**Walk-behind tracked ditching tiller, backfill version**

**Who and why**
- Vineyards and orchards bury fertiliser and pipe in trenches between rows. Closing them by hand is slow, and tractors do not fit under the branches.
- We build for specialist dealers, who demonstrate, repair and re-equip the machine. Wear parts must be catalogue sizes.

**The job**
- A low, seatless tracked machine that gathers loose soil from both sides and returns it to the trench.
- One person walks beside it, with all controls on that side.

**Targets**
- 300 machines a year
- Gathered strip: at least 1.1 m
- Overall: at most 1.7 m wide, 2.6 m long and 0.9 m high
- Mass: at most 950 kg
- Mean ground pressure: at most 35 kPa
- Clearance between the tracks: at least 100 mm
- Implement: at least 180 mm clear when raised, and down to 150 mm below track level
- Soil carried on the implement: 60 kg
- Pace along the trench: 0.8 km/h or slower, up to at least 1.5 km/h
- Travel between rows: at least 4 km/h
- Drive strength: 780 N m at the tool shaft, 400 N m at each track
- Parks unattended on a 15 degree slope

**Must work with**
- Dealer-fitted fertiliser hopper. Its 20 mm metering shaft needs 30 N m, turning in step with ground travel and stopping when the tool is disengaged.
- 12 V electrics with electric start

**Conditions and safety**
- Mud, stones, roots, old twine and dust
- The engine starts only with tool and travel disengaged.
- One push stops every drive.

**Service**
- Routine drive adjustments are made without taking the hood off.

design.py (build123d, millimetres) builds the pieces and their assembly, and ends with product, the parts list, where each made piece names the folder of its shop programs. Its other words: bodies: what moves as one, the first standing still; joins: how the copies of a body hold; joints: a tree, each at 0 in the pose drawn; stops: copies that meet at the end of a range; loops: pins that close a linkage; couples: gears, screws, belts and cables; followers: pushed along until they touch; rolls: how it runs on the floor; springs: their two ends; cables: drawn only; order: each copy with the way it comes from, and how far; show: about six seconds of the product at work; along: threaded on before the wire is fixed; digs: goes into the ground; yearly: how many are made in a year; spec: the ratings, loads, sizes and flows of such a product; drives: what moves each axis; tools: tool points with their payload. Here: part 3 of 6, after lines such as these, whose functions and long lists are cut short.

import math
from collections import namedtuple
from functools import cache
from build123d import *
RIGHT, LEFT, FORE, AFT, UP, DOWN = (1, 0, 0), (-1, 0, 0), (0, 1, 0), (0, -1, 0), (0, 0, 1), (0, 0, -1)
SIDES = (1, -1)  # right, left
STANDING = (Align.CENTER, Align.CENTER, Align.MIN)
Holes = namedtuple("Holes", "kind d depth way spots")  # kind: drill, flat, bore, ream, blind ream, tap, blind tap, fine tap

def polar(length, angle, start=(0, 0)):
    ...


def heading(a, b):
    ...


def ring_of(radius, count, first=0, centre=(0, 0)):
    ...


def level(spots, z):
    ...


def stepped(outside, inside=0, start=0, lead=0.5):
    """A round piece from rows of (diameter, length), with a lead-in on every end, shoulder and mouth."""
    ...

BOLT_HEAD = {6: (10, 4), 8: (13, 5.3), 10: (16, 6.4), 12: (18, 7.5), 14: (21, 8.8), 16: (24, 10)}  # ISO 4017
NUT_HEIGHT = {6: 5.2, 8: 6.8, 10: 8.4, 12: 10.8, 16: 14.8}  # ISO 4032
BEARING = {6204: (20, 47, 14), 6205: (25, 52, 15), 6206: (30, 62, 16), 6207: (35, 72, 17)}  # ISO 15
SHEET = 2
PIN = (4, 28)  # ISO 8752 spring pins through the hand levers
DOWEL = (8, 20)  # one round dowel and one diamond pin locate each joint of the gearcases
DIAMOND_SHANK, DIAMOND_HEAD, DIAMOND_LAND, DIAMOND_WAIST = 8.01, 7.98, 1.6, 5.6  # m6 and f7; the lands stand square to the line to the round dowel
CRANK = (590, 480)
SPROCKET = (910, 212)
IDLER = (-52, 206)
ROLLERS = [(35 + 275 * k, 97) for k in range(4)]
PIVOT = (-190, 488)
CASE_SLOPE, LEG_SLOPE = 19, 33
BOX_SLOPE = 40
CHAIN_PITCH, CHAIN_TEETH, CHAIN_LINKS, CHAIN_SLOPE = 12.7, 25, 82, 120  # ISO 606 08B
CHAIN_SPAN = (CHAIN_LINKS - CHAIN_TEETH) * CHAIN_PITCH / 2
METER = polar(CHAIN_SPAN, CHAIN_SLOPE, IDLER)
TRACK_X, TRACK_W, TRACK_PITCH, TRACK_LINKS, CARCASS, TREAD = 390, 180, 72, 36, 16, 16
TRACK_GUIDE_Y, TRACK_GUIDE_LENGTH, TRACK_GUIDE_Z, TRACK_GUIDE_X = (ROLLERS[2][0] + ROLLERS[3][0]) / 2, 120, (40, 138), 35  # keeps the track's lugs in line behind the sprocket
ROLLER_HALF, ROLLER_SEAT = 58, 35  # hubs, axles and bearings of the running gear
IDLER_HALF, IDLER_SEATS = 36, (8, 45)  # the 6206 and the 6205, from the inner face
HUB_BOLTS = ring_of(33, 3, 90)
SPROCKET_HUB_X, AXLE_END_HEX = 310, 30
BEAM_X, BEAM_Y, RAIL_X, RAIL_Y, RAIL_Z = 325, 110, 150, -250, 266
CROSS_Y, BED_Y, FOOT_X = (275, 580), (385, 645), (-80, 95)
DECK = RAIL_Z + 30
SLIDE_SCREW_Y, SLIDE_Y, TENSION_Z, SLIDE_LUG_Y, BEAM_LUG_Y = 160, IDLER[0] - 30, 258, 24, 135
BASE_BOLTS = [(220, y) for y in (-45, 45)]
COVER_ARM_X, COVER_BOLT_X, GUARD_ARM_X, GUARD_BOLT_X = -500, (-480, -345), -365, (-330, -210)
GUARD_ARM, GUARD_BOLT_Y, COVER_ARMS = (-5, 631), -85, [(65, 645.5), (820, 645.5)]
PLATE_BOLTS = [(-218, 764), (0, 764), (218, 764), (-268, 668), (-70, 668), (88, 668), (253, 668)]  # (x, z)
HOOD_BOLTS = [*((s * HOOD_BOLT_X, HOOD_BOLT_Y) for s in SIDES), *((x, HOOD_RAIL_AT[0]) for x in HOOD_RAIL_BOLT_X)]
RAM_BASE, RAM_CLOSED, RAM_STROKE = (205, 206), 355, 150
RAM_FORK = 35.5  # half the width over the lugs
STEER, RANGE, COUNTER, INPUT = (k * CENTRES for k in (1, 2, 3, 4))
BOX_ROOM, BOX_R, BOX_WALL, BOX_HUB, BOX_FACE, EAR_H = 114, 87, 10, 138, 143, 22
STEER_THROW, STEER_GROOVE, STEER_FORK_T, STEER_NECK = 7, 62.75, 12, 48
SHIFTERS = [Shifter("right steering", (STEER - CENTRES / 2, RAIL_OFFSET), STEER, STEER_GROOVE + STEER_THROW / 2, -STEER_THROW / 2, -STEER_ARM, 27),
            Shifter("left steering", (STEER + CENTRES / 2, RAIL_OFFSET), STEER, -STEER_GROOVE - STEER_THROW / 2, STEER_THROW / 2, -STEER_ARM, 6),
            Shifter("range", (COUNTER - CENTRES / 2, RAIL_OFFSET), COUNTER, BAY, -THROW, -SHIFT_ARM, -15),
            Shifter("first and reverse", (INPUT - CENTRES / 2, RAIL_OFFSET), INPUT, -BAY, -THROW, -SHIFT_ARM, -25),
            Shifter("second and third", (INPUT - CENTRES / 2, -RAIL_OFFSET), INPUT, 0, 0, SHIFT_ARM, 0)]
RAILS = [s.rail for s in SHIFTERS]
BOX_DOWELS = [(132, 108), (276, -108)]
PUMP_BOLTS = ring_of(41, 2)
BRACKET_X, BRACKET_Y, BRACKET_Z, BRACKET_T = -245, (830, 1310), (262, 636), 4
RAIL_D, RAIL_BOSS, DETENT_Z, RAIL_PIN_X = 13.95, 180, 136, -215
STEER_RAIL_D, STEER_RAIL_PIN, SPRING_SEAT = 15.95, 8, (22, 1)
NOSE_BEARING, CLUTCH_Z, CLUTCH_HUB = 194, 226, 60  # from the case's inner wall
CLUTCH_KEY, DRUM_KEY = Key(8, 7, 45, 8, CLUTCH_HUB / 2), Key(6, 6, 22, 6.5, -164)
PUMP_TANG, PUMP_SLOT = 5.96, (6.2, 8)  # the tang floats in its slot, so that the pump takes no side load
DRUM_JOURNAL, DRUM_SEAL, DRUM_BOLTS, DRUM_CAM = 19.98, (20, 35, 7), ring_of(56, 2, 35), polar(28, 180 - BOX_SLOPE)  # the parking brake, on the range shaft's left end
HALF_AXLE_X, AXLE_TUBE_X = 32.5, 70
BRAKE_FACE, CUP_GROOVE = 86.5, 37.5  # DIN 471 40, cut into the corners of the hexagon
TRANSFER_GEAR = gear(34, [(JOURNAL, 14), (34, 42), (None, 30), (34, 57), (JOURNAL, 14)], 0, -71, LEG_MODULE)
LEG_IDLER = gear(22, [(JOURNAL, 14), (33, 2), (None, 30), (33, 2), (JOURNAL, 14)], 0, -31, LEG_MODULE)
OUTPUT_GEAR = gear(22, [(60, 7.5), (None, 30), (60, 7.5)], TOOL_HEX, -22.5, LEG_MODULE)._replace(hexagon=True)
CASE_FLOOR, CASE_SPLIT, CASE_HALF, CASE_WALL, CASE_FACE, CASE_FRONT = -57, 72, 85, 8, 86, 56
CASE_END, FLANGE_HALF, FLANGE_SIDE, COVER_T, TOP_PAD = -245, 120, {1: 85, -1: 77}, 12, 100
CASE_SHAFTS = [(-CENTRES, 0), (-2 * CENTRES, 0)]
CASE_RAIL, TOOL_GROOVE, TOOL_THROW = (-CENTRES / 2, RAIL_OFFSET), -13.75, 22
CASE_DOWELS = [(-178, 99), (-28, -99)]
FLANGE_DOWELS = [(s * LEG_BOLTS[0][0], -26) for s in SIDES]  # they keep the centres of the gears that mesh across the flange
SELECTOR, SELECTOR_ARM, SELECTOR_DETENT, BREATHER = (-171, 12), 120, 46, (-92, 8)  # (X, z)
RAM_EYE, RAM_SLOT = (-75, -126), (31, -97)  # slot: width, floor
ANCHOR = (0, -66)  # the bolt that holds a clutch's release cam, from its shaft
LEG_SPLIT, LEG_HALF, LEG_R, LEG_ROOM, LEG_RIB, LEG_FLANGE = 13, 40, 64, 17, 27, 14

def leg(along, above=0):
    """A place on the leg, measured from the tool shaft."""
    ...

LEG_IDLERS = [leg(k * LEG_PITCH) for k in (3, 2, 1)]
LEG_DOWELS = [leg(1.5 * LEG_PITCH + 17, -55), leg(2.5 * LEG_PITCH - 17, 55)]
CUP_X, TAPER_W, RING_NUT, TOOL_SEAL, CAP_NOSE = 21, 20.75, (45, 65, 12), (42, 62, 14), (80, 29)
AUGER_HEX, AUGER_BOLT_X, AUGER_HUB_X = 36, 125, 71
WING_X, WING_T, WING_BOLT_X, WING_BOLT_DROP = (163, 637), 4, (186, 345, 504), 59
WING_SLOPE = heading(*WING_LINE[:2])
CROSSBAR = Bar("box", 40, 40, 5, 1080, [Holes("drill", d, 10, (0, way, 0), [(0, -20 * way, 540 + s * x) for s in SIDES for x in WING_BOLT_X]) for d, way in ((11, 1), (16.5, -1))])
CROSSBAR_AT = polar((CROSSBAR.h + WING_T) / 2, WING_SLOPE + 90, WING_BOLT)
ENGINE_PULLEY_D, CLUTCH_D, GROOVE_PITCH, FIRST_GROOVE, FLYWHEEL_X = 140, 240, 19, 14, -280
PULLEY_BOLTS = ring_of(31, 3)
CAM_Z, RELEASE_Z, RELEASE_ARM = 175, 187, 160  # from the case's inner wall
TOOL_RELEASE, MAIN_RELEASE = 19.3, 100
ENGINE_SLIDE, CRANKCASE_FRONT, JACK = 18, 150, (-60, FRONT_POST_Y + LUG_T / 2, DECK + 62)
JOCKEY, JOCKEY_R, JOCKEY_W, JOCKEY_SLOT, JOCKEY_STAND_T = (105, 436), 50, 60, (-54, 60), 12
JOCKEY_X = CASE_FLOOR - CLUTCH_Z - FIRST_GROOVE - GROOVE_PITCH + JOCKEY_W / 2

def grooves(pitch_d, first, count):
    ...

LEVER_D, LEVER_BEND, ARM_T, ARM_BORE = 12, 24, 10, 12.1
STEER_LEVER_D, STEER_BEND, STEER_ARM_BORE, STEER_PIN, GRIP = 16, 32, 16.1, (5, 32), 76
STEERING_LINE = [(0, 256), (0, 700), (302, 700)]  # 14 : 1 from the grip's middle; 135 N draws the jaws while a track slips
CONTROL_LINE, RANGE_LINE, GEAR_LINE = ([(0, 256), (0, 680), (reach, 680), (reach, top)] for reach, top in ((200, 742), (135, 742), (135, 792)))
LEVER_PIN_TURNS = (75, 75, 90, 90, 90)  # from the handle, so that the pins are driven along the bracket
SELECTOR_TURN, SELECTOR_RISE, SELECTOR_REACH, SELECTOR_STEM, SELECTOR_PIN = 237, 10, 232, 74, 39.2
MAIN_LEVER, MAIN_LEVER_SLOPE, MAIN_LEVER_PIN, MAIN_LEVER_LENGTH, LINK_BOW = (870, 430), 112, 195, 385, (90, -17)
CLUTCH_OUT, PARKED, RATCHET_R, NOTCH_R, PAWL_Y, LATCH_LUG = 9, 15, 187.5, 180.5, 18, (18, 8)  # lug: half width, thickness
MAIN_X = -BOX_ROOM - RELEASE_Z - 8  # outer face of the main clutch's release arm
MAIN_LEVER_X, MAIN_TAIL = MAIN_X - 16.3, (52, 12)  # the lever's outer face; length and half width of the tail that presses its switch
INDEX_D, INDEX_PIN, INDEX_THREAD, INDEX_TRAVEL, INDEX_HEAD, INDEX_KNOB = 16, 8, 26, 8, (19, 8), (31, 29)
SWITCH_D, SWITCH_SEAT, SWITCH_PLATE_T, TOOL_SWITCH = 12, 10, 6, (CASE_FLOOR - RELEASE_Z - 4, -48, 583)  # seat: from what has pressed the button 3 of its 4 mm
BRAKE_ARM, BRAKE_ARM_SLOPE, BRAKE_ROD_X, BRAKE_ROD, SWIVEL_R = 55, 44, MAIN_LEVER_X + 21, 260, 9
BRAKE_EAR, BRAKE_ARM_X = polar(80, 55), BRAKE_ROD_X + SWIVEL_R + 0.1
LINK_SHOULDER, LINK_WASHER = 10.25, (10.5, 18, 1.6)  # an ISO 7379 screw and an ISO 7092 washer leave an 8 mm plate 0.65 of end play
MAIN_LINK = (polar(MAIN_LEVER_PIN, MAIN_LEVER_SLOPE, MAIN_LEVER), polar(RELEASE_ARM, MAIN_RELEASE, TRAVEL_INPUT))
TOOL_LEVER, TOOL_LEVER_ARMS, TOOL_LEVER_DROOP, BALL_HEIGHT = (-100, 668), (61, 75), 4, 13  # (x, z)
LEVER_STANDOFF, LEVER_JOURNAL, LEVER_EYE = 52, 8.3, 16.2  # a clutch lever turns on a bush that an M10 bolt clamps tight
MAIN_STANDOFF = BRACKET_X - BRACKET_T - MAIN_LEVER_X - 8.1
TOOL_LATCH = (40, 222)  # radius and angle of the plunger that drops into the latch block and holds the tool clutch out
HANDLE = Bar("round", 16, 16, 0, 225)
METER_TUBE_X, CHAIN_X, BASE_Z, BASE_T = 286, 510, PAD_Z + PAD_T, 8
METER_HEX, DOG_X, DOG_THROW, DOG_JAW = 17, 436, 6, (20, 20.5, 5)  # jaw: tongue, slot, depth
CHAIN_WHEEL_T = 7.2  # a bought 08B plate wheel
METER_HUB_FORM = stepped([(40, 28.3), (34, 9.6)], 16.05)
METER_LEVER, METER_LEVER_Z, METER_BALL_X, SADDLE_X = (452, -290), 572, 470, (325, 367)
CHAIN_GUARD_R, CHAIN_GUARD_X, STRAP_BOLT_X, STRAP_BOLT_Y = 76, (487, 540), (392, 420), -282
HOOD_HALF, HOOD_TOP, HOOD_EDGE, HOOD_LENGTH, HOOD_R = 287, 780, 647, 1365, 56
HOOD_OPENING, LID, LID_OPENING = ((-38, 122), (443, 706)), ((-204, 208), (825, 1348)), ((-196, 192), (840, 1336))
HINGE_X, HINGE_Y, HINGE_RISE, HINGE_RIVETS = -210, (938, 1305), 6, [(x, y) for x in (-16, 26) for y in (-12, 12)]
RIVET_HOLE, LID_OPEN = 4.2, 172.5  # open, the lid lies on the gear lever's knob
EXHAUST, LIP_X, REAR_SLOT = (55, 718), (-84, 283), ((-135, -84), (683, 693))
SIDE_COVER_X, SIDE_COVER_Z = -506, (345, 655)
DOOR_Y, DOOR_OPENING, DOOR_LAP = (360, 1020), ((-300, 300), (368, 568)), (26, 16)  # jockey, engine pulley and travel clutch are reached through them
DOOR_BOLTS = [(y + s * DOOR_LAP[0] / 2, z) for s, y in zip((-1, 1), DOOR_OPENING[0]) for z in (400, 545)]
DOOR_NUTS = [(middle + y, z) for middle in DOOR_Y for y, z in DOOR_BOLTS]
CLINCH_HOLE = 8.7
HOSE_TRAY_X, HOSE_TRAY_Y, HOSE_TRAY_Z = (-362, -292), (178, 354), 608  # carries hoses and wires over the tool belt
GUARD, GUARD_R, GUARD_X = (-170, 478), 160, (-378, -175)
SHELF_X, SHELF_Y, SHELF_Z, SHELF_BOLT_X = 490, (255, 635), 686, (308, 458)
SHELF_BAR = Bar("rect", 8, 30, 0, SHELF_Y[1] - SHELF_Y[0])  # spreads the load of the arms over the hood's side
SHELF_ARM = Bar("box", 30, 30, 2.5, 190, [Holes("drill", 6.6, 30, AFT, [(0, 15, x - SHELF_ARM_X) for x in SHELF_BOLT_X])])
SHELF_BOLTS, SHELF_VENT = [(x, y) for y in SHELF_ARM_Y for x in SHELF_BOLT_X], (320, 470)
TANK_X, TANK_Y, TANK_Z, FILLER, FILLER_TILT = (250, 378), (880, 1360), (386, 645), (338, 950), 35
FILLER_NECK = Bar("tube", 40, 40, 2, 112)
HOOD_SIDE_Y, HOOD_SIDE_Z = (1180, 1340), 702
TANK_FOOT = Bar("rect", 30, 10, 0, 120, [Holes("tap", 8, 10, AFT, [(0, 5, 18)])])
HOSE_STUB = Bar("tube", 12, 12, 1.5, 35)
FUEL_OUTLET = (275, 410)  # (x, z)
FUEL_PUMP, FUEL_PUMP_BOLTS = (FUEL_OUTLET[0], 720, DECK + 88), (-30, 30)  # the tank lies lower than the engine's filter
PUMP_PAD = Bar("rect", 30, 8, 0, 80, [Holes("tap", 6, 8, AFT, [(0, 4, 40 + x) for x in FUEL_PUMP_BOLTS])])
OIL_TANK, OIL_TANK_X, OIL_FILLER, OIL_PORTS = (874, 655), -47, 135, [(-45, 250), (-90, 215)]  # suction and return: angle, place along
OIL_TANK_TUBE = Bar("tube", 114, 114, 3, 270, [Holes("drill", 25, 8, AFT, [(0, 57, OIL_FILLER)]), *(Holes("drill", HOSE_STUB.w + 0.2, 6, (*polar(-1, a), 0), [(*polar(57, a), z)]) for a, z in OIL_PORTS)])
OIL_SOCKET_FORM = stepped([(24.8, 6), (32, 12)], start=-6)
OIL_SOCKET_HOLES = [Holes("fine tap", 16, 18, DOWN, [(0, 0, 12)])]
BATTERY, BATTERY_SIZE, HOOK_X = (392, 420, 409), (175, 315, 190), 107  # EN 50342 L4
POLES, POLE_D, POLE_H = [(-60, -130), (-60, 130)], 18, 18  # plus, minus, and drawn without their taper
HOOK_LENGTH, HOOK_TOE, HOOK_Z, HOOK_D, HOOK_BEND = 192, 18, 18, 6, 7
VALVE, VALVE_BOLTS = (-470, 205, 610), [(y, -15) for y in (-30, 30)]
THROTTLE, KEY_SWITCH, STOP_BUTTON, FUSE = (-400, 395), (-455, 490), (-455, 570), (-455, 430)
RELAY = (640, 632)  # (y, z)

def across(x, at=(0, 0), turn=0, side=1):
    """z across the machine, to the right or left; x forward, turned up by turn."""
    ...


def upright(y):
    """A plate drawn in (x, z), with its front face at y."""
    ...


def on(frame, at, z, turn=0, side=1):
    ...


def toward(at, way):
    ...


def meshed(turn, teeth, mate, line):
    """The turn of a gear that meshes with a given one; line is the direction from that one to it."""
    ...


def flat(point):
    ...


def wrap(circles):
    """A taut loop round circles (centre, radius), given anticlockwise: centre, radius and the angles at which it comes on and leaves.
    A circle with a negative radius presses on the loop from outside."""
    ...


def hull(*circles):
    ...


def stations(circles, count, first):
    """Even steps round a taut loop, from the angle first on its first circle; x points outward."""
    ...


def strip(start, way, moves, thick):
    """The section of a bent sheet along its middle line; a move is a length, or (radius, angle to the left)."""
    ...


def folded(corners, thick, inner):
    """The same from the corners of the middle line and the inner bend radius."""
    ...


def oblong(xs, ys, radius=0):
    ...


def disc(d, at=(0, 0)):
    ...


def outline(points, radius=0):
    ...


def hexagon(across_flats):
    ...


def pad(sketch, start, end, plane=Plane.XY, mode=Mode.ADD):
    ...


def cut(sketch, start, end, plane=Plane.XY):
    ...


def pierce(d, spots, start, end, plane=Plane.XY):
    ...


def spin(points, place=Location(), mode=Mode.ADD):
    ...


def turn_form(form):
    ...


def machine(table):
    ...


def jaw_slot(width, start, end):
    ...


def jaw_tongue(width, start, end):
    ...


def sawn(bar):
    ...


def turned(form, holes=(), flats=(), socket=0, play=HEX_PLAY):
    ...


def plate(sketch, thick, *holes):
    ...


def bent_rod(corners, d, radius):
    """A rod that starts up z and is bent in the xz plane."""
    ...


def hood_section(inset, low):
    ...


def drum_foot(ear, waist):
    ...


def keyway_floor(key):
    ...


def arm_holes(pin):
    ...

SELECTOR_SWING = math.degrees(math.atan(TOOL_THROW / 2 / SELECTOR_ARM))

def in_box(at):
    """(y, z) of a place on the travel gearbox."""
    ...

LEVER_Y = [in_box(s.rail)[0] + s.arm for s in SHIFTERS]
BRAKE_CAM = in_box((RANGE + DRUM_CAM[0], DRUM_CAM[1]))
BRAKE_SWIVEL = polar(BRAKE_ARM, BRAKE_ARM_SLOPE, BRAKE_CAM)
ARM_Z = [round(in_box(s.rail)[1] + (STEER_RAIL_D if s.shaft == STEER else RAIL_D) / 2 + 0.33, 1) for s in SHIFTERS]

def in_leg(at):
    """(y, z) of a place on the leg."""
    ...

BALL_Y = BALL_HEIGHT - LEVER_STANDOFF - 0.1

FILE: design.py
def make_meter_hub():
    with BuildPart() as hub:
        turn_form(METER_HUB_FORM)
        jaw_slot(DOG_JAW[1], 0, DOG_JAW[2] + 0.5)
    return hub.part


def make_chain_sprocket():
    pitch_r = CHAIN_PITCH / 2 / math.sin(math.pi / CHAIN_TEETH)
    with BuildPart() as sprocket:
        with BuildSketch():
            Circle(pitch_r + 3)
            with PolarLocations(pitch_r, CHAIN_TEETH):
                add(hull(((0, 0), 4.45), ((8, 0), 7)), mode=Mode.SUBTRACT)
            Circle(17.15, mode=Mode.SUBTRACT)
            with Locations(*HUB_BOLTS):
                Circle(7.5, mode=Mode.SUBTRACT)  # the driver passes here
        extrude(amount=CHAIN_WHEEL_T)
    return sprocket.part


def make_meter_base():
    sketch = outline([(196, -258), (366, -258), (366, -308), (472, -308), (472, -168), (260, -168), (260, -122), (196, -122)], 6)
    slots = [hull(*(((x, PIVOT[0] + y + s * 8), 5.5) for s in SIDES)) for x, y in BASE_BOLTS]  # to tension the chain
    return plate(sketch - slots, BASE_T, (9, [(x, STRAP_BOLT_Y) for x in STRAP_BOLT_X]))


def make_meter_saddle():
    foot = BASE_Z + BASE_T - METER[1]
    return plate(outline([(-18, foot), (58, foot), (26, -8), (-24, -8)]) - disc(62.2), 6)


def make_meter_gusset():
    return plate(outline([(0, 0), (-78, 0), (-14, 80), (0, 80)]), 6)

def make_meter_lever():
    pin, ball = (0, METER[0] - METER_LEVER[1]), (METER_BALL_X - METER_LEVER[0], BALL_Y - METER_LEVER[1])
    return plate(hull(((0, 0), 14), (pin, 14)) + hull((pin, 14), (ball, 12)), 8, (10.2, [(0, 0), pin]), (8, [ball]))


def make_chain_guard_face():
    return plate(hull(((0, 0), CHAIN_GUARD_R), ((CHAIN_SPAN, 0), CHAIN_GUARD_R)), SHEET)


def make_chain_guard_rim():
    middle = CHAIN_GUARD_R - SHEET / 2
    with BuildPart() as rim:
        pad(strip((0, -middle), 0, [CHAIN_SPAN, (middle, 180), CHAIN_SPAN], SHEET), 0, CHAIN_GUARD_X[1] - CHAIN_GUARD_X[0] - SHEET)
    return rim.part


def make_chain_guard_strap():
    foot = polar(CHAIN_GUARD_R + 2, CHAIN_SLOPE + 90, IDLER)
    rise = (BASE_Z - 2 - foot[1]) / math.sin(math.radians(CHAIN_SLOPE))
    knee = polar(rise, CHAIN_SLOPE, foot)
    slope = Plane((0, *knee), x_dir=RIGHT, z_dir=(0, *polar(1, CHAIN_SLOPE + 90)))
    with BuildPart() as strap:
        pad(folded([(STRAP_BOLT_Y - 16, knee[1]), knee, polar(-125, CHAIN_SLOPE, knee)], 4, 4), 378, 525, Plane.YZ)
        cut(outline([(434, 60), (434, -34), (484, -97), (530, -97), (530, 60)]), -20, 80, slope)
        cut(outline([(370, -24), (398, -30), (472, -130), (370, -130)]), -5, 5, slope)
        pierce(9, [(x, STRAP_BOLT_Y) for x in STRAP_BOLT_X], BASE_Z - 4, BASE_Z)
    return strap.part


# ---- Hood, covers and guards
def make_hood():
    half, top = HOOD_HALF - SHEET / 2, HOOD_TOP - SHEET / 2
    with BuildPart() as hood:
        pad(folded([(-half, HOOD_EDGE), (-half, top), (half, top), (half, HOOD_EDGE)], SHEET, HOOD_R - SHEET), SHEET - HOOD_LENGTH, -SHEET, Plane.XZ)
        for opening in (HOOD_OPENING, LID_OPENING):
            cut(oblong(*opening, 4), HOOD_TOP - SHEET, HOOD_TOP)
        pierce(9, HOOD_BOLTS, HOOD_TOP - SHEET, HOOD_TOP)
        pierce(9, [(y, HOOD_SIDE_Z) for y in HOOD_SIDE_Y], HOOD_HALF - SHEET, HOOD_HALF, Plane.YZ)
        pierce(RIVET_HOLE, [(HINGE_X + x, at + y) for at in HINGE_Y for x, y in HINGE_RIVETS[:2]], HOOD_TOP - SHEET, HOOD_TOP)
        cut(oblong((800, 1325), (600, 714), 8), -HOOD_HALF, -HOOD_HALF + SHEET, Plane.YZ)  # the levers come out here
        cut(oblong((44, 82), (600, 656), 2), -HOOD_HALF, -HOOD_HALF + SHEET, Plane.YZ)
    return hood.part


def make_rear_plate():
    with BuildPart() as rear:
        pad(folded([(1, HOOD_TOP), (1, HOOD_EDGE - 5), (-62, 607), (-62, 594)], SHEET, SHEET), -HOOD_HALF, HOOD_HALF, Plane.YZ)
        pad(hood_section(0, HOOD_EDGE) + oblong(LIP_X, (580, HOOD_EDGE)), -10, 80, Plane.XZ, Mode.INTERSECT)
        cut(hull(*(((EXHAUST[0] + s * 17, EXHAUST[1]), 31) for s in SIDES)), -SHEET, 0, Plane.XZ)
        cut(oblong(*REAR_SLOT, 3), -SHEET, 0, Plane.XZ)
        pierce(9, PLATE_BOLTS, -SHEET, 0, Plane.XZ)
        pierce(11, [TOOL_LEVER], -SHEET, 0, Plane.XZ)
    return rear.part


def make_front_plate():
    return plate(hood_section(0, HOOD_EDGE), SHEET)


def make_shelf_bar():
    return sawn(SHELF_BAR)


def make_shelf_arm():
    return sawn(SHELF_ARM)


def make_lid():
    return plate(oblong(*LID, 8), SHEET, (RIVET_HOLE, [(HINGE_X + x, at + y) for at in HINGE_Y for x, y in HINGE_RIVETS[2:]]))


def make_lid_pull():
    with BuildPart() as pull:
        pad(folded([(0, SHEET / 2), (24, SHEET / 2), polar(30, 30, (24, SHEET / 2))], SHEET, SHEET), -15, 15, Plane.XZ)
    return pull.part


def make_side_cover():
    wall, (low, top) = SIDE_COVER_X + SHEET / 2, SIDE_COVER_Z
    with BuildPart() as cover:
        pad(folded([(-HOOD_HALF - 1, top - SHEET / 2), (wall, top - SHEET / 2), (wall, low), (wall + 20, low)], SHEET, SHEET), SHEET - HOOD_LENGTH, -SHEET, Plane.XZ)
        for window in (((-435, -280), (-10, 45)), ((-338, -280), (655, 802)), ((-358, -280), (850, 926)), ((VALVE[0] + 22, VALVE[0] + 38), (VALVE[1] - 35, VALVE[1] + 65))):
            cut(oblong(*window, 4), top - SHEET, top)
        pierce(9, [(x, y) for x in COVER_BOLT_X for y, _ in COVER_ARMS], top - SHEET, top)
        pierce(22.3, [KEY_SWITCH, STOP_BUTTON, FUSE, THROTTLE], top - SHEET, top)  # IEC 60947-5-1 panel holes
        pierce(9, [(VALVE[1] + y, VALVE[2] + z) for y, z in VALVE_BOLTS], SIDE_COVER_X, SIDE_COVER_X + SHEET, Plane.YZ)
        for y in DOOR_Y:
            cut(Pos(y, 0) * oblong(*DOOR_OPENING, 20), SIDE_COVER_X, SIDE_COVER_X + SHEET, Plane.YZ)
        pierce(CLINCH_HOLE, DOOR_NUTS, SIDE_COVER_X, SIDE_COVER_X + SHEET, Plane.YZ)
        pierce(6.6, [RELAY], SIDE_COVER_X, SIDE_COVER_X + SHEET, Plane.YZ)
    return cover.part


def make_belt_door():
    return plate(oblong(*((low - lap, high + lap) for (low, high), lap in zip(DOOR_OPENING, DOOR_LAP)), 12), SHEET, (6.6, DOOR_BOLTS))


def make_hose_tray():
    (rear, front), top, floor = HOSE_TRAY_Y, SIDE_COVER_Z[1] - SHEET, HOSE_TRAY_Z - SHEET / 2
    with BuildPart() as tray:
        pad(folded([(rear, top), (rear, floor), (front, floor), (front, top)], SHEET, SHEET), *HOSE_TRAY_X, Plane.YZ)
    return tray.part


def make_side_cover_rear():
    return plate(oblong((SIDE_COVER_X, GUARD_X[0] - 6), SIDE_COVER_Z, 4), SHEET)


def make_side_cover_front():
    return plate(oblong((SIDE_COVER_X, -HOOD_HALF - 1), SIDE_COVER_Z, 4), SHEET)


def make_pulley_guard_rim():
    middle, tongue = GUARD_R - SHEET / 2, 43 - GUARD[0]
    with BuildPart() as rim:
        pad(strip((tongue, middle), 180, [tongue, (middle, 152)], SHEET), GUARD_X[0] + SHEET, GUARD_X[1])
        pierce(9, [(GUARD_BOLT_Y - GUARD[0], x) for x in GUARD_BOLT_X], -GUARD_R, -GUARD_R + SHEET, Plane.XZ)
    return rim.part


def make_pulley_guard_face():
    return plate((disc(2 * GUARD_R) + oblong((0, -GUARD[0] - 4), (-GUARD_R, GUARD_R))) & oblong((-200, 200), (-142, 200)), SHEET)


def make_battery_cover():
    top = SHELF_Z - SHEET / 2
    with BuildPart() as cover:
        pad(folded([(HOOD_HALF + 0.5, top), (SHELF_X, top), (SHELF_X, top - 36)], SHEET, SHEET), -SHELF_Y[1], -SHELF_Y[0], Plane.XZ)
        pierce(6.6, SHELF_BOLTS, SHELF_Z - SHEET, SHELF_Z)
        pierce(10, [SHELF_VENT], SHELF_Z - SHEET, SHELF_Z)
    return cover.part


HOOK_LINE = [(0, 0), (0, HOOK_LENGTH), (HOOK_TOE, HOOK_LENGTH)]


def make_battery_hook():
    return bent_rod(HOOK_LINE, HOOK_D, HOOK_BEND)


def make_battery_strap():
    return plate(oblong((-HOOK_X - 10, HOOK_X + 10), (-12, 12), 5), 4, (6.6, ring_of(HOOK_X, 2)))


# ---- Tanks
def make_tank_shell():
    (inner, outer), (low, top) = TANK_X, TANK_Z
    with BuildPart() as shell:
        pad(folded([(inner, top - 1), (outer - 1, top - 1), (outer - 1, low + 1), (inner, low + 1)], SHEET, 8), -TANK_Y[1], -TANK_Y[0], Plane.XZ)
        pierce(34, [FILLER], top - SHEET, top)
    return shell.part


def make_tank_back():
    (inner, outer), (rear, front) = TANK_X, TANK_Y
    with BuildPart() as back:
        pad(folded([(outer - SHEET, rear + 1), (inner + 1, rear + 1), (inner + 1, front - 1), (outer - SHEET, front - 1)], SHEET, SHEET), TANK_Z[0] + SHEET, TANK_Z[1] - SHEET)
        fillet(back.edges().filter_by(Axis.Y).group_by(Axis.X)[-1], 8)
        pierce(HOSE_STUB.w + 0.2, [FUEL_OUTLET], -rear - SHEET, -rear, Plane.XZ)
    return back.part


def make_filler_neck():
    with BuildPart() as neck:
        pad(disc(FILLER_NECK.w) - disc(FILLER_NECK.w - 2 * FILLER_NECK.wall), -20, FILLER_NECK.length)
        split(bisect_by=Plane.XY.rotated((-FILLER_TILT, 0, 0)))
    return neck.part


def make_tank_foot():
    return sawn(TANK_FOOT)


def make_pump_pad():
    return sawn(PUMP_PAD)


def make_hose_stub():
    return sawn(HOSE_STUB)


def make_oil_tank_tube():
    return sawn(OIL_TANK_TUBE)


def make_oil_socket():
    return turned(OIL_SOCKET_FORM, OIL_SOCKET_HOLES)


def make_oil_tank_end():
    return plate(disc(114) + oblong((-57, -30), (-20, 20)), 3)


def make_oil_tank_strap():
    return plate(oblong((-86, 267), (636, 684), 5), 4, (9, PLATE_BOLTS[4::2]))


# ---- Standard parts
@cache
def hex_bolt(d, length):
    flats, height = BOLT_HEAD[d]
    with BuildPart() as bolt:
        pad(hexagon(flats), 0, height)
        spin([(0, 0), (d / 2, 0), (d / 2, 0.6 - length), (d / 2 - 0.6, -length), (0, -length)])
    return bolt.part


@cache
def nut(d):
    return plate(hexagon(BOLT_HEAD[d][0]), NUT_HEIGHT[d], (d, [(0, 0)]))


@cache
def lock_nut(d):
    flats, height = BOLT_HEAD[d][0], NUT_HEIGHT[d]
    with BuildPart() as locking:
        add(nut(d))
        spin([(d / 2, height), (0.47 * flats, height), (0.4 * flats, height + 0.3 * d), (d / 2, height + 0.3 * d)])
    return locking.part


@cache
def sleeve(bore, outside, length):
    return plate(disc(outside), length, *[(bore, [(0, 0)])] * bool(bore))


@cache
def socket_screw(head, height, key, *shank):
    """shank: rows of (diameter, length) below the head."""
    with BuildPart() as screw:
        z = 0
        for d, length in shank:
            pad(disc(d), z - length, z)
            z -= length
        if height:
            pad(disc(head), 0, height)
        cut(hexagon(key), height - 0.7 * key, height)
    return screw.part


@cache
def dowel(d, length):
    return turned(stepped([(d, length)], lead=d / 10))


def make_diamond_pin():
    d, length = DOWEL
    flank = [(DIAMOND_LAND / 2, -d / 2), (DIAMOND_WAIST / 2, 0), (DIAMOND_LAND / 2, d / 2)]
    with BuildPart() as pin:
        add(dowel(DIAMOND_SHANK, length))
        cut(disc(2 * d) - (disc(DIAMOND_HEAD) & outline([(s * x, s * y) for s in SIDES for x, y in flank])), length / 2, length)
    return pin.part


@cache
def inner_ring(number):
    bore, outside, width = BEARING[number]
    return sleeve(bore, bore + 0.32 * (outside - bore), width)


@cache
def outer_ring(number):
    bore, outside, width = BEARING[number]
    lip, race, rim = (bore + 0.32 * (outside - bore)) / 2 + 0.04, outside / 2 - 0.14 * (outside - bore), outside / 2
    with BuildPart() as ring:  # with its balls, cage and seals
        spin([(lip, 0.4), (race, 0.4), (race, 0), (rim, 0), (rim, width), (race, width), (race, width - 0.4), (lip, width - 0.4)])
    return ring.part


def make_taper_cup():
    with BuildPart() as cup:
        spin([(34.56, 0), (42.5, 0), (42.5, 16), (38.82, 16)])
    return cup.part


def make_taper_cone():
    with BuildPart() as cone:  # with its rollers
        spin([(22.5, 1.75), (29, 1.75), (29, 3), (35.3, 3), (38.76, 16), (38, 18), (32, 19), (32, 20.75), (22.5, 20.75)])
    return cone.part


def make_ring_nut():
    with BuildPart() as ring:
        add(sleeve(*RING_NUT))
        with PolarLocations(RING_NUT[1] / 2, 4):
            Box(6, 7, RING_NUT[2], align=STANDING, mode=Mode.SUBTRACT)
    return ring.part


@cache
def shaft_seal(bore, outside, width):
    r, q = bore / 2, outside / 2
    with BuildPart() as seal:
        spin([(r + 1, 0), (q, 0), (q, width), (q - 1.5, width), (q - 1.5, 2), (r + 2.5, 2), (r + 2.5, width - 1), (r + 1, width - 1), (r, width - 2), (r, width - 3), (r + 1, 2)])
    return seal.part


def circlip(bore, outside, thick):
    return plate(disc(outside) - disc(bore) - oblong((0, outside), (-3, 3)), thick)


def parallel_key(key):
    with BuildPart() as piece:
        extrude(keyway_floor(key), amount=key.h, dir=RIGHT)
    return piece.part


def hub_keyway(key):
    return oblong((0, key.floor + key.h + 0.3), (-key.w / 2, key.w / 2))


def make_clinch_nut():
    with BuildPart() as clinch:
        spin([(3, -0.9), (CLINCH_HOLE / 2, -0.9), (CLINCH_HOLE / 2, 0), (5.5, 0), (5.5, 4), (3, 4)])
    return clinch.part


def make_rivet():
    with BuildPart() as rivet:
        spin([(0, 2.4), (2.2, 1.8), (3.5, 0), (2, 0), (2, -4), (3.5, -4), (2.2, -5.8), (0, -6.4)])
    return rivet.part


def screwed_fitting(d, length, flats, height, top=()):
    with BuildPart() as fitting:
        pad(disc(d), -length, 0)
        pad(hexagon(flats), 0, height)
        if top:
            spin([(0, height), *top, (0, top[-1][1])])
    return fitting.part


def make_oil_plug():
    return screwed_fitting(16, 12, 21, 8)


def make_breather():
    return screwed_fitting(16, 8, 22, 8, [(9, 8), (9, 34), (19, 34), (19, 44), (15, 48)])


def make_grease_nipple():
    return screwed_fitting(6, 6, 7, 4, [(2, 4), (2, 7), (3.2, 9), (2, 11)])


def make_link_standoff():
    with BuildPart() as standoff:
        add(screwed_fitting(8, 8, 13, 70))
        pierce(8, [(0, 0)], 56, 70)
    return standoff.part


def make_ball_stud():
    with BuildPart() as stud:
        add(screwed_fitting(8, 8, 11, 3, [(3.5, 3), (3.5, BALL_HEIGHT)]))
        with Locations((0, 0, BALL_HEIGHT)):
            Sphere(6.5)
    return stud.part


def make_ball_socket():
    with BuildPart() as socket:
        Sphere(10)
        pad(disc(13), 0, 30, Plane.YZ)
        cut(oblong((-11, 11), (-11, 11)), -11, -3.5)
        Sphere(6.56, mode=Mode.SUBTRACT)
        pierce(8, [(0, 0)], 13, 30, Plane.YZ)
    return socket.part


def make_knob():
    with BuildPart() as knob:
        Sphere(16)
        cut(disc(40), -18, -14)
        pierce(LEVER_D - 0.1, [(0, 0)], -14, 0)
    return knob.part


def threaded_rod(length):
    return turned(stepped([(8, length)], start=-length))


def make_fuel_cap():
    return turned(stepped([(66, 24)], [(FILLER_NECK.w - 0.08, 16), (0, 8)], lead=4))


def make_round_grip():
    return turned(stepped([(23, GRIP + 4)], [(HANDLE.w - 0.5, GRIP), (0, 4)], lead=1.5))


def make_flat_grip():
    with BuildPart() as grip:
        pad(oblong((-17, 17), (-3, 11), 6), -80, 4, Plane.YZ)
        cut(oblong((-12.6, 12.6), (0.1, 7.9)), -80, 0, Plane.YZ)
    return grip.part


def hinge_leaf(reach, low, knuckles, rivets, pin):
    with BuildPart() as leaf:
        pad(oblong((math.copysign(6.5, reach), reach), (-22, 22), 3), low, low + 2)
        for span in knuckles:
            pad(disc(11), *span, Plane.XZ)
            pad(oblong((0, reach / 2), (-span[1], -span[0])), low, low + 2)
        pad(disc(5 if pin else 5.1), -22, 22, Plane.XZ, Mode.ADD if pin else Mode.SUBTRACT)
        pierce(RIVET_HOLE, rivets, low, low + 2)
    return leaf.part


def make_fixed_leaf():
    return hinge_leaf(-38, -HINGE_RISE, [(-22, -10.1), (10.1, 22)], HINGE_RIVETS[:2], True)


def make_lid_leaf():
    return hinge_leaf(38, SHEET - HINGE_RISE, [(-10, 10)], HINGE_RIVETS[2:], False)


def banded_belt(span, *jockeys):
    """Three B belts under one band, round the engine pulley at the origin and a clutch pulley at x = span."""
    small, large = ENGINE_PULLEY_D / 2, CLUTCH_D / 2
    circles = [((0, 0), small), *((at, -JOCKEY_R - 7.2) for at in jockeys), ((span, 0), large)]
    ribs = [(small + r, k * GROOVE_PITCH + z) for k in range(3) for r, z in ((5.2, -8.85), (-6.8, -4.69), (-6.8, 4.69), (5.2, 8.85))]
    section = Plane.XZ * outline([(small + 7.2, ribs[0][1]), *ribs, (small + 7.2, ribs[-1][1])])
    arcs = wrap(circles)
    with BuildPart() as belt:
        for (c, r, a, b), (d, q, e, _) in zip(arcs, arcs[1:] + arcs[:1]):
            at = lambda angle: Pos(*c) * Rot(0, 0, angle) * Pos(r - small, 0) * section
            revolve(at(min(a, b)), Axis((*c, 0), UP), abs(b - a))
            run = flat(polar(q, e, d)) - flat(polar(r, b, c))
            extrude(at(b), run.length, run.normalized())
    return belt.part


def make_chain():
    pitch_r = CHAIN_PITCH / 2 / math.sin(math.pi / CHAIN_TEETH)
    loop = lambda grown: [((0, 0), pitch_r + grown), ((CHAIN_SPAN, 0), pitch_r + grown)]
    with BuildPart() as chain:
        for s in SIDES:  # the link plates are drawn as two bands
            pad(hull(*loop(5.5)) - hull(*loop(-5.5)), s * 3.9, s * 7.2)
        with Locations(*stations(loop(0), CHAIN_LINKS, 180 + 180 / CHAIN_TEETH)):
            Cylinder(4.25, 16)
    return chain.part


# ---- Bought units
def make_clutch_pulley():
    with BuildPart() as drum:
        spin([(20, 0), (122, 0), (124.2, 2), *grooves(CLUTCH_D, FIRST_GROOVE, 3), (124.2, 66), (104, 70), (96, 82), (26, 82), (26, 76), (92, 76), (98, 64), (98, 46),
              (40, 46), (40, 36), (98, 36), (98, 30), (50, 30), (50, 22), (98, 22), (98, 10), (32, 10), (32, 20), (20, 20)])
        for at in ring_of(68, 6):  # pressure springs
            pad(disc(24, at) - disc(17, at), 46, 76)
    return drum.part


def make_clutch_hub():
    with BuildPart() as hub:  # with its lined disc
        spin([(12, 0), (20, 0), (20, 30), (92, 30), (92, 36), (20, 36), (20, CLUTCH_HUB), (12, CLUTCH_HUB)])
        cut(hub_keyway(CLUTCH_KEY), 0, CLUTCH_HUB)
    return hub.part


def make_release_cam():
    return plate(hull(((0, 0), 46), (ANCHOR, 13)), RELEASE_Z - CAM_Z - 0.1, (64.2, [(0, 0)]), (10.5, [ANCHOR]))


def make_release_arm():
    with BuildPart() as arm:  # the turning ramp ring with the thrust bearing
        add(plate(disc(92) + hull(((0, 0), 22), ((RELEASE_ARM, 0), 11)), 8, (8, [(RELEASE_ARM, 0)])))
        pad(disc(92), 8, CLUTCH_Z - RELEASE_Z - 0.3)
        pierce(64.15, [(0, 0)], 0, CLUTCH_Z - RELEASE_Z)
    return arm.part


def make_brake_housing():
    with BuildPart() as housing:  # with its shoes and their springs
        pad(disc(DRUM_SEAL[1] - 0.05), 0, 3)
        pad(drum_foot(10, 40), -8, 0)
        pad(disc(96), -52, 0)
        pad(disc(24, DRUM_CAM), -57, -52)
        pierce(9, DRUM_BOLTS, -8, 0)
        pierce(28, [(0, 0)], -4, 3)
        pierce(90, [(0, 0)], -40.2, -4)
        pierce(18.2, [DRUM_CAM], -46.1, -41.9)
        pierce(LEVER_D + 0.1, [DRUM_CAM], -57, -46)
    return housing.part


def make_brake_drum():
    with BuildPart() as drum:
        spin([(10, -4.2), (44, -4.2), (44, -40), (40, -40), (40, -10), (17, -10), (17, -35), (10, -35)])
        cut(hub_keyway(DRUM_KEY), -35, -4.2)
    return drum.part


def make_brake_cam():
    collar = -BOX_FACE - 46 - BRAKE_ARM_X
    with BuildPart() as cam:  # z = 0 is the outer face of its arm
        pad(disc(LEVER_D), -2, collar)
        pad(disc(18), collar, collar + 4)
        machine(arm_holes(PIN))
    return cam.part


def make_index_body():
    with BuildPart() as body:
        add(screwed_fitting(INDEX_D, INDEX_THREAD, *INDEX_HEAD))
        pierce(INDEX_PIN + 0.06, [(0, 0)], -INDEX_THREAD, INDEX_HEAD[1])
    return body.part


def make_index_pin():
    pin, tip, low, r, tall = INDEX_PIN / 2, -INDEX_THREAD - INDEX_TRAVEL, INDEX_HEAD[1] + 0.3, INDEX_KNOB[0] / 2, INDEX_KNOB[1]
    with BuildPart() as plunger:  # with its knob
        with BuildSketch(Plane.XZ):
            with BuildLine():
                stem = Polyline((0, low + tall), (0, tip), (pin - 0.6, tip), (pin, tip + 0.6), (pin, low), (0.62 * r, low))
                neck = Spline(stem @ 1, (0.94 * r, low + 0.55 * tall), tangents=((-0.1, 1), (1, 0.9)))
                rim = ThreePointArc(neck @ 1, (r, low + 0.65 * tall), (0.93 * r, low + 0.76 * tall))
                Spline(rim @ 1, stem @ 0, tangents=((-0.6, 0.5), (-1, 0)))
            make_face()
        revolve(axis=Axis.Z)
    return plunger.part


def make_start_switch():
    with BuildPart() as switch:
        add(screwed_fitting(SWITCH_D, 8, 17, 6, [(8, 6), (8, 28), (5, 32)]))
        pierce(6.1, [(0, 0)], -8, 4)
    return switch.part


def make_switch_button():
    return turned(stepped([(6, SWITCH_SEAT + 3)], start=-SWITCH_SEAT - 3, lead=1))


def make_start_relay():
    with BuildPart() as relay:
        add(plate(oblong((-8, 8), (-20, 8), 3), 2, (6.6, [(0, 0)])))
        pad(oblong((-14, 14), (-42, -14), 2), 0, 28)
    return relay.part


ENGINE_FEET = [(x, y - CRANK[0], DECK + 12 - CRANK[1]) for y in BED_Y for x in FOOT_X]
INTAKE, AIR_CLEANER_X, WATER_FILLER, STARTER = (-455, 110), 430, (54, 0), (-150, 185)  # from the crankshaft


def make_engine():
    foot = ENGINE_FEET[0][2]
    with BuildPart() as engine:
        pad(oblong((-230, CRANKCASE_FRONT), (foot + 15, 130), 40), -110, 150, Plane.YZ)  # crankcase
        pad(oblong((-115, 155), (-250, 75), 12), foot, foot + 32)
        pad(hull(((30, 0), 100), ((-130, 10), 75)), 150, 195, Plane.YZ)  # timing cover
        pad(disc(170), -200, -110, Plane.YZ)  # main bearing and alternator stator
        pad(oblong((-75, 135), (-85, 90), 25), 230, 400, Plane.XZ)  # cylinder
        pad(oblong((-70, 140), (-80, 85), 15), 400, 495, Plane.XZ)  # head
        pad(oblong((-60, 135), (-65, 62), 18), 495, 555, Plane.XZ)  # rocker cover
        for x in (-20, 95):
            pad(Pos(x, 30) * hexagon(17), 555, 565, Plane.XZ)
        pad(oblong((-38, 150), (-380, 140), 25), 85, 235)  # water hopper
        pad(disc(100, WATER_FILLER), 235, 262)
        pad(disc(46, (175, 10)), 195, 270, Plane.XZ)  # injection pump
        pad(disc(64, (180, -330)), 60, 170)  # fuel filter
        pierce(70.1, [(0, 0)], -200, 120, Plane.YZ)
        pierce(190, [(0, 0)], -40.2, 80.2, Plane.YZ)
        machine([Holes("tap", 14, 28, UP, ENGINE_FEET)])
    return engine.part


def make_flywheel():
    with BuildPart() as wheel:  # with the crankshaft; z = 0 is the pulley's face
        spin([(0, -8), (17.97, -8), (17.97, 0), (85, 0), (95, 22), (160, 22), (168, 0), (207, 0), (212, 5), (212, 76), (35, 76), (35, 240), (88, 240), (88, 360), (35, 360), (35, 398), (0, 398)])
        pierce(50, ring_of(128, 3, 60), 0, 76)
        machine([Holes("tap", 12, 26, UP, level(PULLEY_BOLTS, 0))])
    return wheel.part


def make_silencer():
    x, z = EXHAUST[0], EXHAUST[1] - CRANK[1]
    with BuildPart() as silencer:
        pad(disc(108, (-495, z - 16)), -70, 175, Plane.YZ)
        fillet(silencer.edges().filter_by(GeomType.CIRCLE), 12)
        pad(disc(48, (-20, -468)), 85, z - 30)
        pad(disc(48, (x, z)), 520, CRANK[0] - 10, Plane.XZ)
        pierce(42, [(x, z)], 500, CRANK[0], Plane.XZ)
    return silencer.part


def make_intake_elbow():
    y, z = INTAKE
    with BuildPart() as elbow:
        with BuildLine() as path:
            FilletPolyline((140, y, 45), (180, y, 45), (215, y, z), (312, y, z), radius=32)
        with BuildSketch(Plane.YZ.offset(140)):
            with Locations((y, 45)):
                Circle(25)
        sweep(path=path.line)
        for ear in ((y, z - 38), (y, z + 38)):  # two-bolt flange
            pad(hull((INTAKE, 31), (ear, 10)), 302, 312, Plane.YZ)
            pad(Pos(*ear) * hexagon(13), 296.5, 317.5, Plane.YZ)
    return elbow.part


def make_air_cleaner():
    with BuildPart() as cleaner:  # oil bowl, clamp band, body, neck and pre-cleaner dome
        spin([(0, -168), (48, -168), (58, -158), (58, -94), (63, -92), (63, -82), (58, -80), (58, 4), (63, 6), (63, 18), (54, 26), (24, 28), (24, 62), (64, 62), (66, 66), (66, 76),
              (60, 84), (48, 120), (38, 132), (0, 136)])
        pad(disc(52), 312 - AIR_CLEANER_X, -40, Plane.YZ)
        with PolarLocations(64, 3, -15):
            with Locations((0, 0, -92)):
                Box(10, 12, 56)
    return cleaner.part


def make_water_cap():
    return turned(stepped([(112, 16)], lead=4))


def make_starter():
    with BuildPart() as starter:
        pad(disc(90, STARTER), -200, -45, Plane.YZ)
        pad(disc(48, (STARTER[0] - 62, STARTER[1])), -190, -95, Plane.YZ)  # solenoid
        pad(oblong((-108, -50), (STARTER[0] - 25, STARTER[0] + 25)), 130, STARTER[1])
    return starter.part


def make_fuel_solenoid():
    return turned(stepped([(24, 12), (38, 55)], lead=2))


def make_fuel_pump():
    with BuildPart() as pump:
        add(plate(oblong((-38, 38), (-12, 12), 6), 3, (6.6, [(x, 0) for x in FUEL_PUMP_BOLTS])))
        pad(oblong((-20, 20), (-28, 28), 6), 3, 52)
        pad(disc(HOSE_STUB.w, (0, FUEL_OUTLET[1] - FUEL_PUMP[2])), -48, 48, Plane.XZ)
    return pump.part


def make_regulator():
    with BuildPart() as regulator:
        pad(oblong((-35, 35), (-30, 30), 4), 0, 14)
        with GridLocations(12, 0, 6, 1):
            Box(3, 52, 26, align=STANDING)
    return regulator.part


def make_battery():
    width, length, height = BATTERY_SIZE
    with BuildPart() as battery:
        pad(oblong((2 - width / 2, width / 2 - 2), (2 - length / 2, length / 2 - 2), 6), 0, height - 24)
        for span in ((0, 10.5), (height - 24, height)):  # hold-down ledge and lid
            pad(oblong((-width / 2, width / 2), (-length / 2, length / 2), 6), *span)
        for s, pole in zip((-1, 1), POLES):
            cut(oblong((-width / 2, -35), (s * 105, s * length / 2)), height - POLE_H, height)
            pad(disc(POLE_D, pole), height - POLE_H, height)
            cut(oblong((s * 20, s * 140), (35, height - 40), 4), width / 2 - 4, width / 2, Plane.YZ)
    return battery.part


def make_battery_terminal():
    with BuildPart() as terminal:
        pad(hull(((0, 0), 14), ((-17, 0), 8)) + oblong((0, 23), (-7, 7), 2), 0, 14)
        pierce(POLE_D, [(0, 0)], 0, 14)
        cut(oblong((0, 24), (-1, 1)), 0, 14)
        pad(disc(6, (17, 7)), -12, 12, Plane.XZ)  # pinch bolt
    return terminal.part


RAM_PORTS = (55, 241)


def make_ram_barrel():
    with BuildPart() as barrel:
        pad(disc(60), 29, RAM_CLOSED - 41, Plane.YZ)
        pad(disc(50) + oblong((0, 30), (-20, 20)), -15, 15)
        for x in RAM_PORTS:
            pad(disc(24, (x, 0)), -40, 0)
        pierce(50, [(0, 0)], 51, RAM_CLOSED - 114, Plane.YZ)
        pierce(30.1, [(0, 0)], 51, RAM_CLOSED, Plane.YZ)
        pierce(25.1, [(0, 0)], -15, 15)
    return barrel.part


def make_ram_rod():
    with BuildPart() as rod:
        pad(disc(49.9), 51 - RAM_CLOSED, 91 - RAM_CLOSED, Plane.YZ)
        pad(disc(30), 51 - RAM_CLOSED, -27, Plane.YZ)
        pad(disc(50) + oblong((-29, 0), (-18, 18)), -15.2, 15.2)
        pierce(25.1, [(0, 0)], -16, 16)
    return rod.part


def make_pump():
    with BuildPart() as pump:
        pad(disc(35.95), -4, 0)
        pad(hull(*((at, 12) for at in PUMP_BOLTS)) + disc(64), 0, 10)
        pad(oblong((-30, 30), (-42, 42), 14), 10, 88)
        pierce(9, PUMP_BOLTS, 0, 10)
        spin([(0, -4), (10.05, -4), (10.05, 29.9), (16, 29.9), (16, 50.1), (0, 50.1)], mode=Mode.SUBTRACT)
    return pump.part


def make_pump_shaft():
    with BuildPart() as shaft:
        spin([(0, -12), (10, -12), (10, 30), (15.9, 30), (15.9, 50), (0, 50)])
        jaw_tongue(PUMP_TANG, -12, -4.5)
    return shaft.part


def make_valve():
    with BuildPart() as valve:
        pad(oblong((-55, 55), (-40, 28), 6), SIDE_COVER_X + SHEET - VALVE[0], 22, Plane.YZ)
        pad(disc(32, (-6, -12)), 55, 90, Plane.XZ)  # spool spring and relief cartridge
        pad(disc(10, (-30, 12)), 22, 38, Plane.YZ)
        pad(disc(16, (-30, 12)), 36.2, 39, Plane.YZ)
        machine([Holes("tap", 8, 18, RIGHT, [(SIDE_COVER_X + SHEET - VALVE[0], y, z) for y, z in VALVE_BOLTS])])
    return valve.part


def make_valve_lever():
    with BuildPart() as lever:
        pad(disc(24), -7.8, 6)
        pad(disc(10), 8, 140, Plane.YZ)
        pad(disc(14), 140, 215, Plane.YZ)
        pierce(10.1, [(0, 0)], -8, 6)
    return lever.part


def panel_unit(above, depth):
    """A control for a 22 mm hole, without its nut; z = 0 is the panel's face."""
    with BuildPart() as unit:
        spin([(0, -depth), (10.5, -depth), (10.5, -14), (11, -14), (11, 0), *above, (0, above[-1][1])])
    return unit.part


def make_panel_nut():
    return plate(hexagon(27), 6, (22, [(0, 0)]))


def make_stop_button():
    return panel_unit([(15, 0), (15, 12), (11, 14), (11, 24), (20, 26), (20, 34), (12, 39)], 42)


def make_fuse_holder():
    return panel_unit([(14, 0), (14, 5), (10, 6), (10, 16)], 40)


def make_key_switch():
    with BuildPart() as switch:
        add(panel_unit([(15, 0), (15, 10), (10, 14)], 42))
        pad(oblong((-11, 11), (12, 40), 5), -1.5, 1.5, Plane.XZ)
    return switch.part


def make_throttle():
    return panel_unit([(16, 0), (16, 8), (9, 12), (9, 88), (3.5, 90), (3.5, 128), (7, 130), (7, 140)], 30)


def make_plunger():
    with BuildPart() as body:
        pad(disc(12), -22, 0)
        pierce(8.1, [(0, 0)], -8.2, 0)
        cut(oblong((-7, 7), (-1, 1)), -22, -19.5)
    return body.part


def make_plunger_ball():
    with BuildPart() as ball:
        Sphere(4)
    return ball.part


Spring = namedtuple("Spring", "wire outer coils free fitted")
STEERING_SPRING = Spring(2, 21, 7, 68, BOX_ROOM + SPRING_SEAT[1] - STEER_GROOVE - STEER_FORK_T / 2)
BRAKE_SPRING = Spring(2.5, 16, 9, 50, 46)
DOG_SPRING = Spring(2, 26, 3, 34, 24)


def make_steering_spring():
    return sleeve(STEERING_SPRING.outer - 2 * STEERING_SPRING.wire, STEERING_SPRING.outer, STEERING_SPRING.fitted)


def make_brake_spring():
    return sleeve(BRAKE_SPRING.outer - 2 * BRAKE_SPRING.wire, BRAKE_SPRING.outer, BRAKE_SPRING.fitted)


def make_dog_spring():
    return sleeve(DOG_SPRING.outer - 2 * DOG_SPRING.wire, DOG_SPRING.outer, DOG_SPRING.fitted)


# ---- Where the groups stand
BOX = across(0, SPROCKET, BOX_SLOPE)
CASE = across(0, PIVOT, CASE_SLOPE)
LEG = CASE * Pos(CASE_END, 0, 0)
TOP = CASE * upright(TOP_PAD + 8)  # the selector cover's face; z runs down into the case
ENGINE = Pos(0, *CRANK)
NOSES = [on(BOX, (INPUT, 0), -BOX_ROOM, side=-1), on(CASE, (0, 0), CASE_FLOOR, side=-1)]  # travel, tool
LEG_TURNS = [meshed(0, TRANSFER_GEAR.teeth, LEG_IDLER.teeth, 180 + LEG_SLOPE - CASE_SLOPE)]
for _ in LEG_IDLERS:
    LEG_TURNS.append(meshed(LEG_TURNS[-1], LEG_IDLER.teeth, LEG_IDLER.teeth, 180 + LEG_SLOPE - CASE_SLOPE) % (360 / LEG_IDLER.teeth))
SHAFT = on(LEG, leg(0), 0, LEG_TURNS[-1] + 3 * 360 / OUTPUT_GEAR.teeth)
RAM_TIP = in_leg((RAM_EYE[0] - CASE_END, RAM_EYE[1]))
RAM_SLOPE, RAM_OUT = heading(RAM_BASE, RAM_TIP), math.dist(RAM_BASE, RAM_TIP) - RAM_CLOSED
ARM_TURNS = [heading((0, s.arm), (s.set, 0)) for s in SHIFTERS]

RAIL_AT = [across(s.set, in_box(s.rail)) for s in SHIFTERS]
FORK_AT = [*(on(BOX, (s.shaft, 0), s.groove + s.set, heading((s.shaft, 0), s.rail)) for s in SHIFTERS), on(CASE, (0, 0), TOOL_GROOVE, heading((0, 0), CASE_RAIL))]
ARMS = [Pos(RAIL_PIN_X, y, z) * Rot(0, 0, a) for y, z, a in zip(LEVER_Y, ARM_Z, ARM_TURNS)]
LEVERS = [Pos(RAIL_PIN_X, y, 0) * Rot(0, 0, a - math.copysign(90, s.arm) + s.splay) for s, y, a in zip(SHIFTERS, LEVER_Y, ARM_TURNS)]
LEVER_ENDS = [p * Pos(line[-1][0], 0, line[-1][1]) for p, line in zip(LEVERS, (STEERING_LINE, STEERING_LINE, RANGE_LINE, CONTROL_LINE, GEAR_LINE))]
LEVER_PIN_AT = [p * Rot(0, 0, turn - 90) for p, turn in zip(LEVERS, LEVER_PIN_TURNS)]
SELECTOR_ARM_AT, SELECTOR_LEVER_AT = on(TOP, SELECTOR, 27, -SELECTOR_SWING, -1), on(TOP, SELECTOR, 27, SELECTOR_TURN, -1)
PLUNGERS = [*(BOX * toward((x, y + math.copysign(8.5, y), DETENT_Z), (0, -y, 0)) for x, y in RAILS[2:]), on(TOP, (SELECTOR[0] + SELECTOR_DETENT, SELECTOR[1]), 15.48)]
TOOL_LEVER_AT = upright(BALL_Y - BALL_HEIGHT) * Pos(*TOOL_LEVER)
HANDLE_AT = TOOL_LEVER_AT * Pos(-118.6, 0, 4) * Rot(0, 0, TOOL_LEVER_DROOP) * Rot(0, -90, 0)
BALLS = [((TOOL_LEVER[0] - TOOL_LEVER_ARMS[0], BALL_Y, TOOL_LEVER[1]), FORE), ((TOOL_LEVER[0] - TOOL_LEVER_ARMS[0], *polar(RELEASE_ARM, TOOL_RELEASE, PIVOT)), RIGHT),
         ((TOOL_LEVER[0], BALL_Y, TOOL_LEVER[1] - TOOL_LEVER_ARMS[1]), FORE), ((METER_BALL_X, BALL_Y, METER_LEVER_Z + 8 + BALL_HEIGHT), UP),
         ((BRAKE_ROD_X, MAIN_LEVER[0] + BRAKE_EAR[0], MAIN_LEVER[1] + BRAKE_EAR[1]), RIGHT)]
ROD_ENDS = [*(BALLS[k ^ 1][0] for k in range(4)), (BRAKE_ROD_X, *BRAKE_SWIVEL)]
SOCKETS = [Location(Plane(at, x_dir=way, z_dir=Vector(end) - Vector(at))) * Location(Plane((0, 0, 0), x_dir=UP, z_dir=RIGHT)) for (at, way), end in zip(BALLS, ROD_ENDS)]
MAIN_LEVER_AT = across(MAIN_LEVER_X, MAIN_LEVER)
LINK_SCREWS = [p * Pos(0, 0, LINK_SHOULDER) for p in (across(MAIN_LEVER_X + 8, MAIN_LINK[0]), across(MAIN_X, MAIN_LINK[1], side=-1), Pos(*METER_LEVER, METER_LEVER_Z - 0.1))]
BRAKE_ARM_AT = across(BRAKE_ARM_X, BRAKE_CAM, BRAKE_ARM_SLOPE)
SWIVEL_AT = across(BRAKE_ROD_X, BRAKE_SWIVEL, heading(BALLS[4][0][1:], BRAKE_SWIVEL))  # x runs along the brake rod
BRAKE_SPRING_AT = SWIVEL_AT * toward((SWIVEL_R + 1.6, 0, 0), RIGHT)
INDEX_AT = [Pos(MAIN_LEVER_X + 4, MAIN_LEVER[0] + PAWL_Y, BRACKET_Z[1] + LATCH_LUG[1]), on(TOOL_LEVER_AT, polar(*TOOL_LATCH), 8)]
INDEX_LIFT = (6.95, INDEX_TRAVEL - 0.5)  # with the clutches in, the pins ride on the ratchet's rim and on the latch block
SWITCH_SLOPE = MAIN_LEVER_SLOPE + PARKED - 90
SWITCHES = [across(MAIN_LEVER_X + 4, MAIN_LEVER, SWITCH_SLOPE) * Location(Plane((MAIN_TAIL[1] + SWITCH_SEAT, 2 - MAIN_TAIL[0], 0), x_dir=UP, z_dir=RIGHT)), Pos(TOOL_SWITCH)]
LEVER_BUSHES = [across(BRACKET_X - BRACKET_T, MAIN_LEVER, side=-1), upright(0) * Pos(*TOOL_LEVER)]
LEVER_WASHERS = [p * Pos(0, 0, standoff + LEVER_JOURNAL) for p, standoff in zip(LEVER_BUSHES, (MAIN_STANDOFF, LEVER_STANDOFF))]
NECK_AT = Pos(*FILLER, TANK_Z[1]) * Rot(FILLER_TILT, 0, 0)
OIL_AT = across(OIL_TANK_X, OIL_TANK)
VALVE_PIVOT = (VALVE[0] + 30, VALVE[1] - 30, VALVE[2] + 12)
ROLLER_AT = [across(s * TRACK_X, at) for s in SIDES for at in ROLLERS]
ROLLER_BEARINGS = [on(p, (0, 0), s * ROLLER_SEAT, side=s) for p in ROLLER_AT for s in SIDES]
TRACK_GUIDE_AT = [Pos(s * TRACK_X, TRACK_GUIDE_Y, 0) * Rot(0, 0, 90 - s * 90) for s in SIDES]
IDLER_AT = [across(s * (TRACK_X - IDLER_HALF), IDLER, side=s) for s in SIDES]
ROOT_BEARINGS, IDLER_BEARINGS = ([p * Pos(0, 0, z) for p in IDLER_AT] for z in IDLER_SEATS)
SCREW_LUGS = [*((s * BEAM_X, BEAM_LUG_Y, TENSION_Z) for s in SIDES), JACK]
JOCKEY_AT = across(JOCKEY_X, JOCKEY, side=-1)
JOCKEY_BEARINGS = [JOCKEY_AT * Pos(0, 0, z) for z in (0, 45)]
JOCKEY_IN_BELT = polar(math.dist(CRANK, JOCKEY), heading(CRANK, PIVOT) - heading(CRANK, JOCKEY))
AXLES = [on(BOX, (0, 0), 0, side=s) for s in SIDES]
AXLE_BEARINGS = [p * Pos(0, 0, z) for p in AXLES for z in (AXLE_TUBE_X, SPROCKET_HUB_X - 17)]
BOX_BEARINGS = [*(on(BOX, (x, 0), s * BOX_ROOM, side=s) for x in (RANGE, COUNTER) for s in SIDES), on(BOX, (INPUT, 0), BOX_ROOM)]
NOSE_BEARINGS = [p * Pos(0, 0, NOSE_BEARING) for p in NOSES]
CASE_BEARINGS = [*(on(CASE, at, z, side=s) for at in CASE_SHAFTS for s, z in ((1, CASE_SPLIT), (-1, CASE_FLOOR))), on(CASE, (0, 0), CASE_SPLIT)]
LEG_BEARINGS = [on(LEG, at, s * LEG_ROOM, side=s) for at in LEG_IDLERS for s in SIDES]
TAPER_BEARINGS = [on(LEG, leg(0), s * CUP_X, side=s) for s in SIDES]
METER_BEARINGS = [across(METER_TUBE_X + z, METER) for z in (0, 112)]
CAPS = [on(LEG, leg(0), s * LEG_HALF, side=s) for s in SIDES]
AUGER_HUBS = [on(SHAFT, (0, 0), s * AUGER_HUB_X, side=s) for s in SIDES]
DOWELLED = [(BOX, BOX_DOWELS, 0), (CASE, CASE_DOWELS, CASE_SPLIT), (LEG, LEG_DOWELS, LEG_SPLIT), (LEG * Location(Plane.ZY), [at[::-1] for at in FLANGE_DOWELS], 0)]
DOWELS, DIAMOND_PINS = ([on(frame, spots[k], z - DOWEL[1] / 2, heading(*spots)) for frame, spots, z in DOWELLED] for k in (0, 1))
STEERING = [on(BOX, (STEER, 0), 0, side=s) for s in SIDES]
BRAKES = [p * Pos(0, 0, BRAKE_FACE) for p in STEERING]
DRUM_AT = on(BOX, (RANGE, 0), -BOX_FACE)
RAM_PINS = [across(RAM_FORK, at, side=-1) for at in (RAM_BASE, RAM_TIP)]
SHAFT_ENDS = [*(p * Pos(0, 0, 60) for p in IDLER_AT), *(on(p, (0, 0), HALF_AXLE_X - 0.5, side=-1) for p in AXLES), *(p * Pos(0, 0, SPROCKET_HUB_X + 98) for p in AXLES),
              *(p * Pos(0, 0, CLUTCH_Z + CLUTCH_HUB) for p in NOSES), *(p * Pos(0, 0, 2 * RAM_FORK) for p in RAM_PINS), JOCKEY_AT * Pos(0, 0, JOCKEY_W)]
WING_BOLTS = [across(s * x, CROSSBAR_AT, WING_SLOPE) * toward((0, CROSSBAR.wall - CROSSBAR.h / 2, 0), FORE) for s in SIDES for x in WING_BOLT_X]
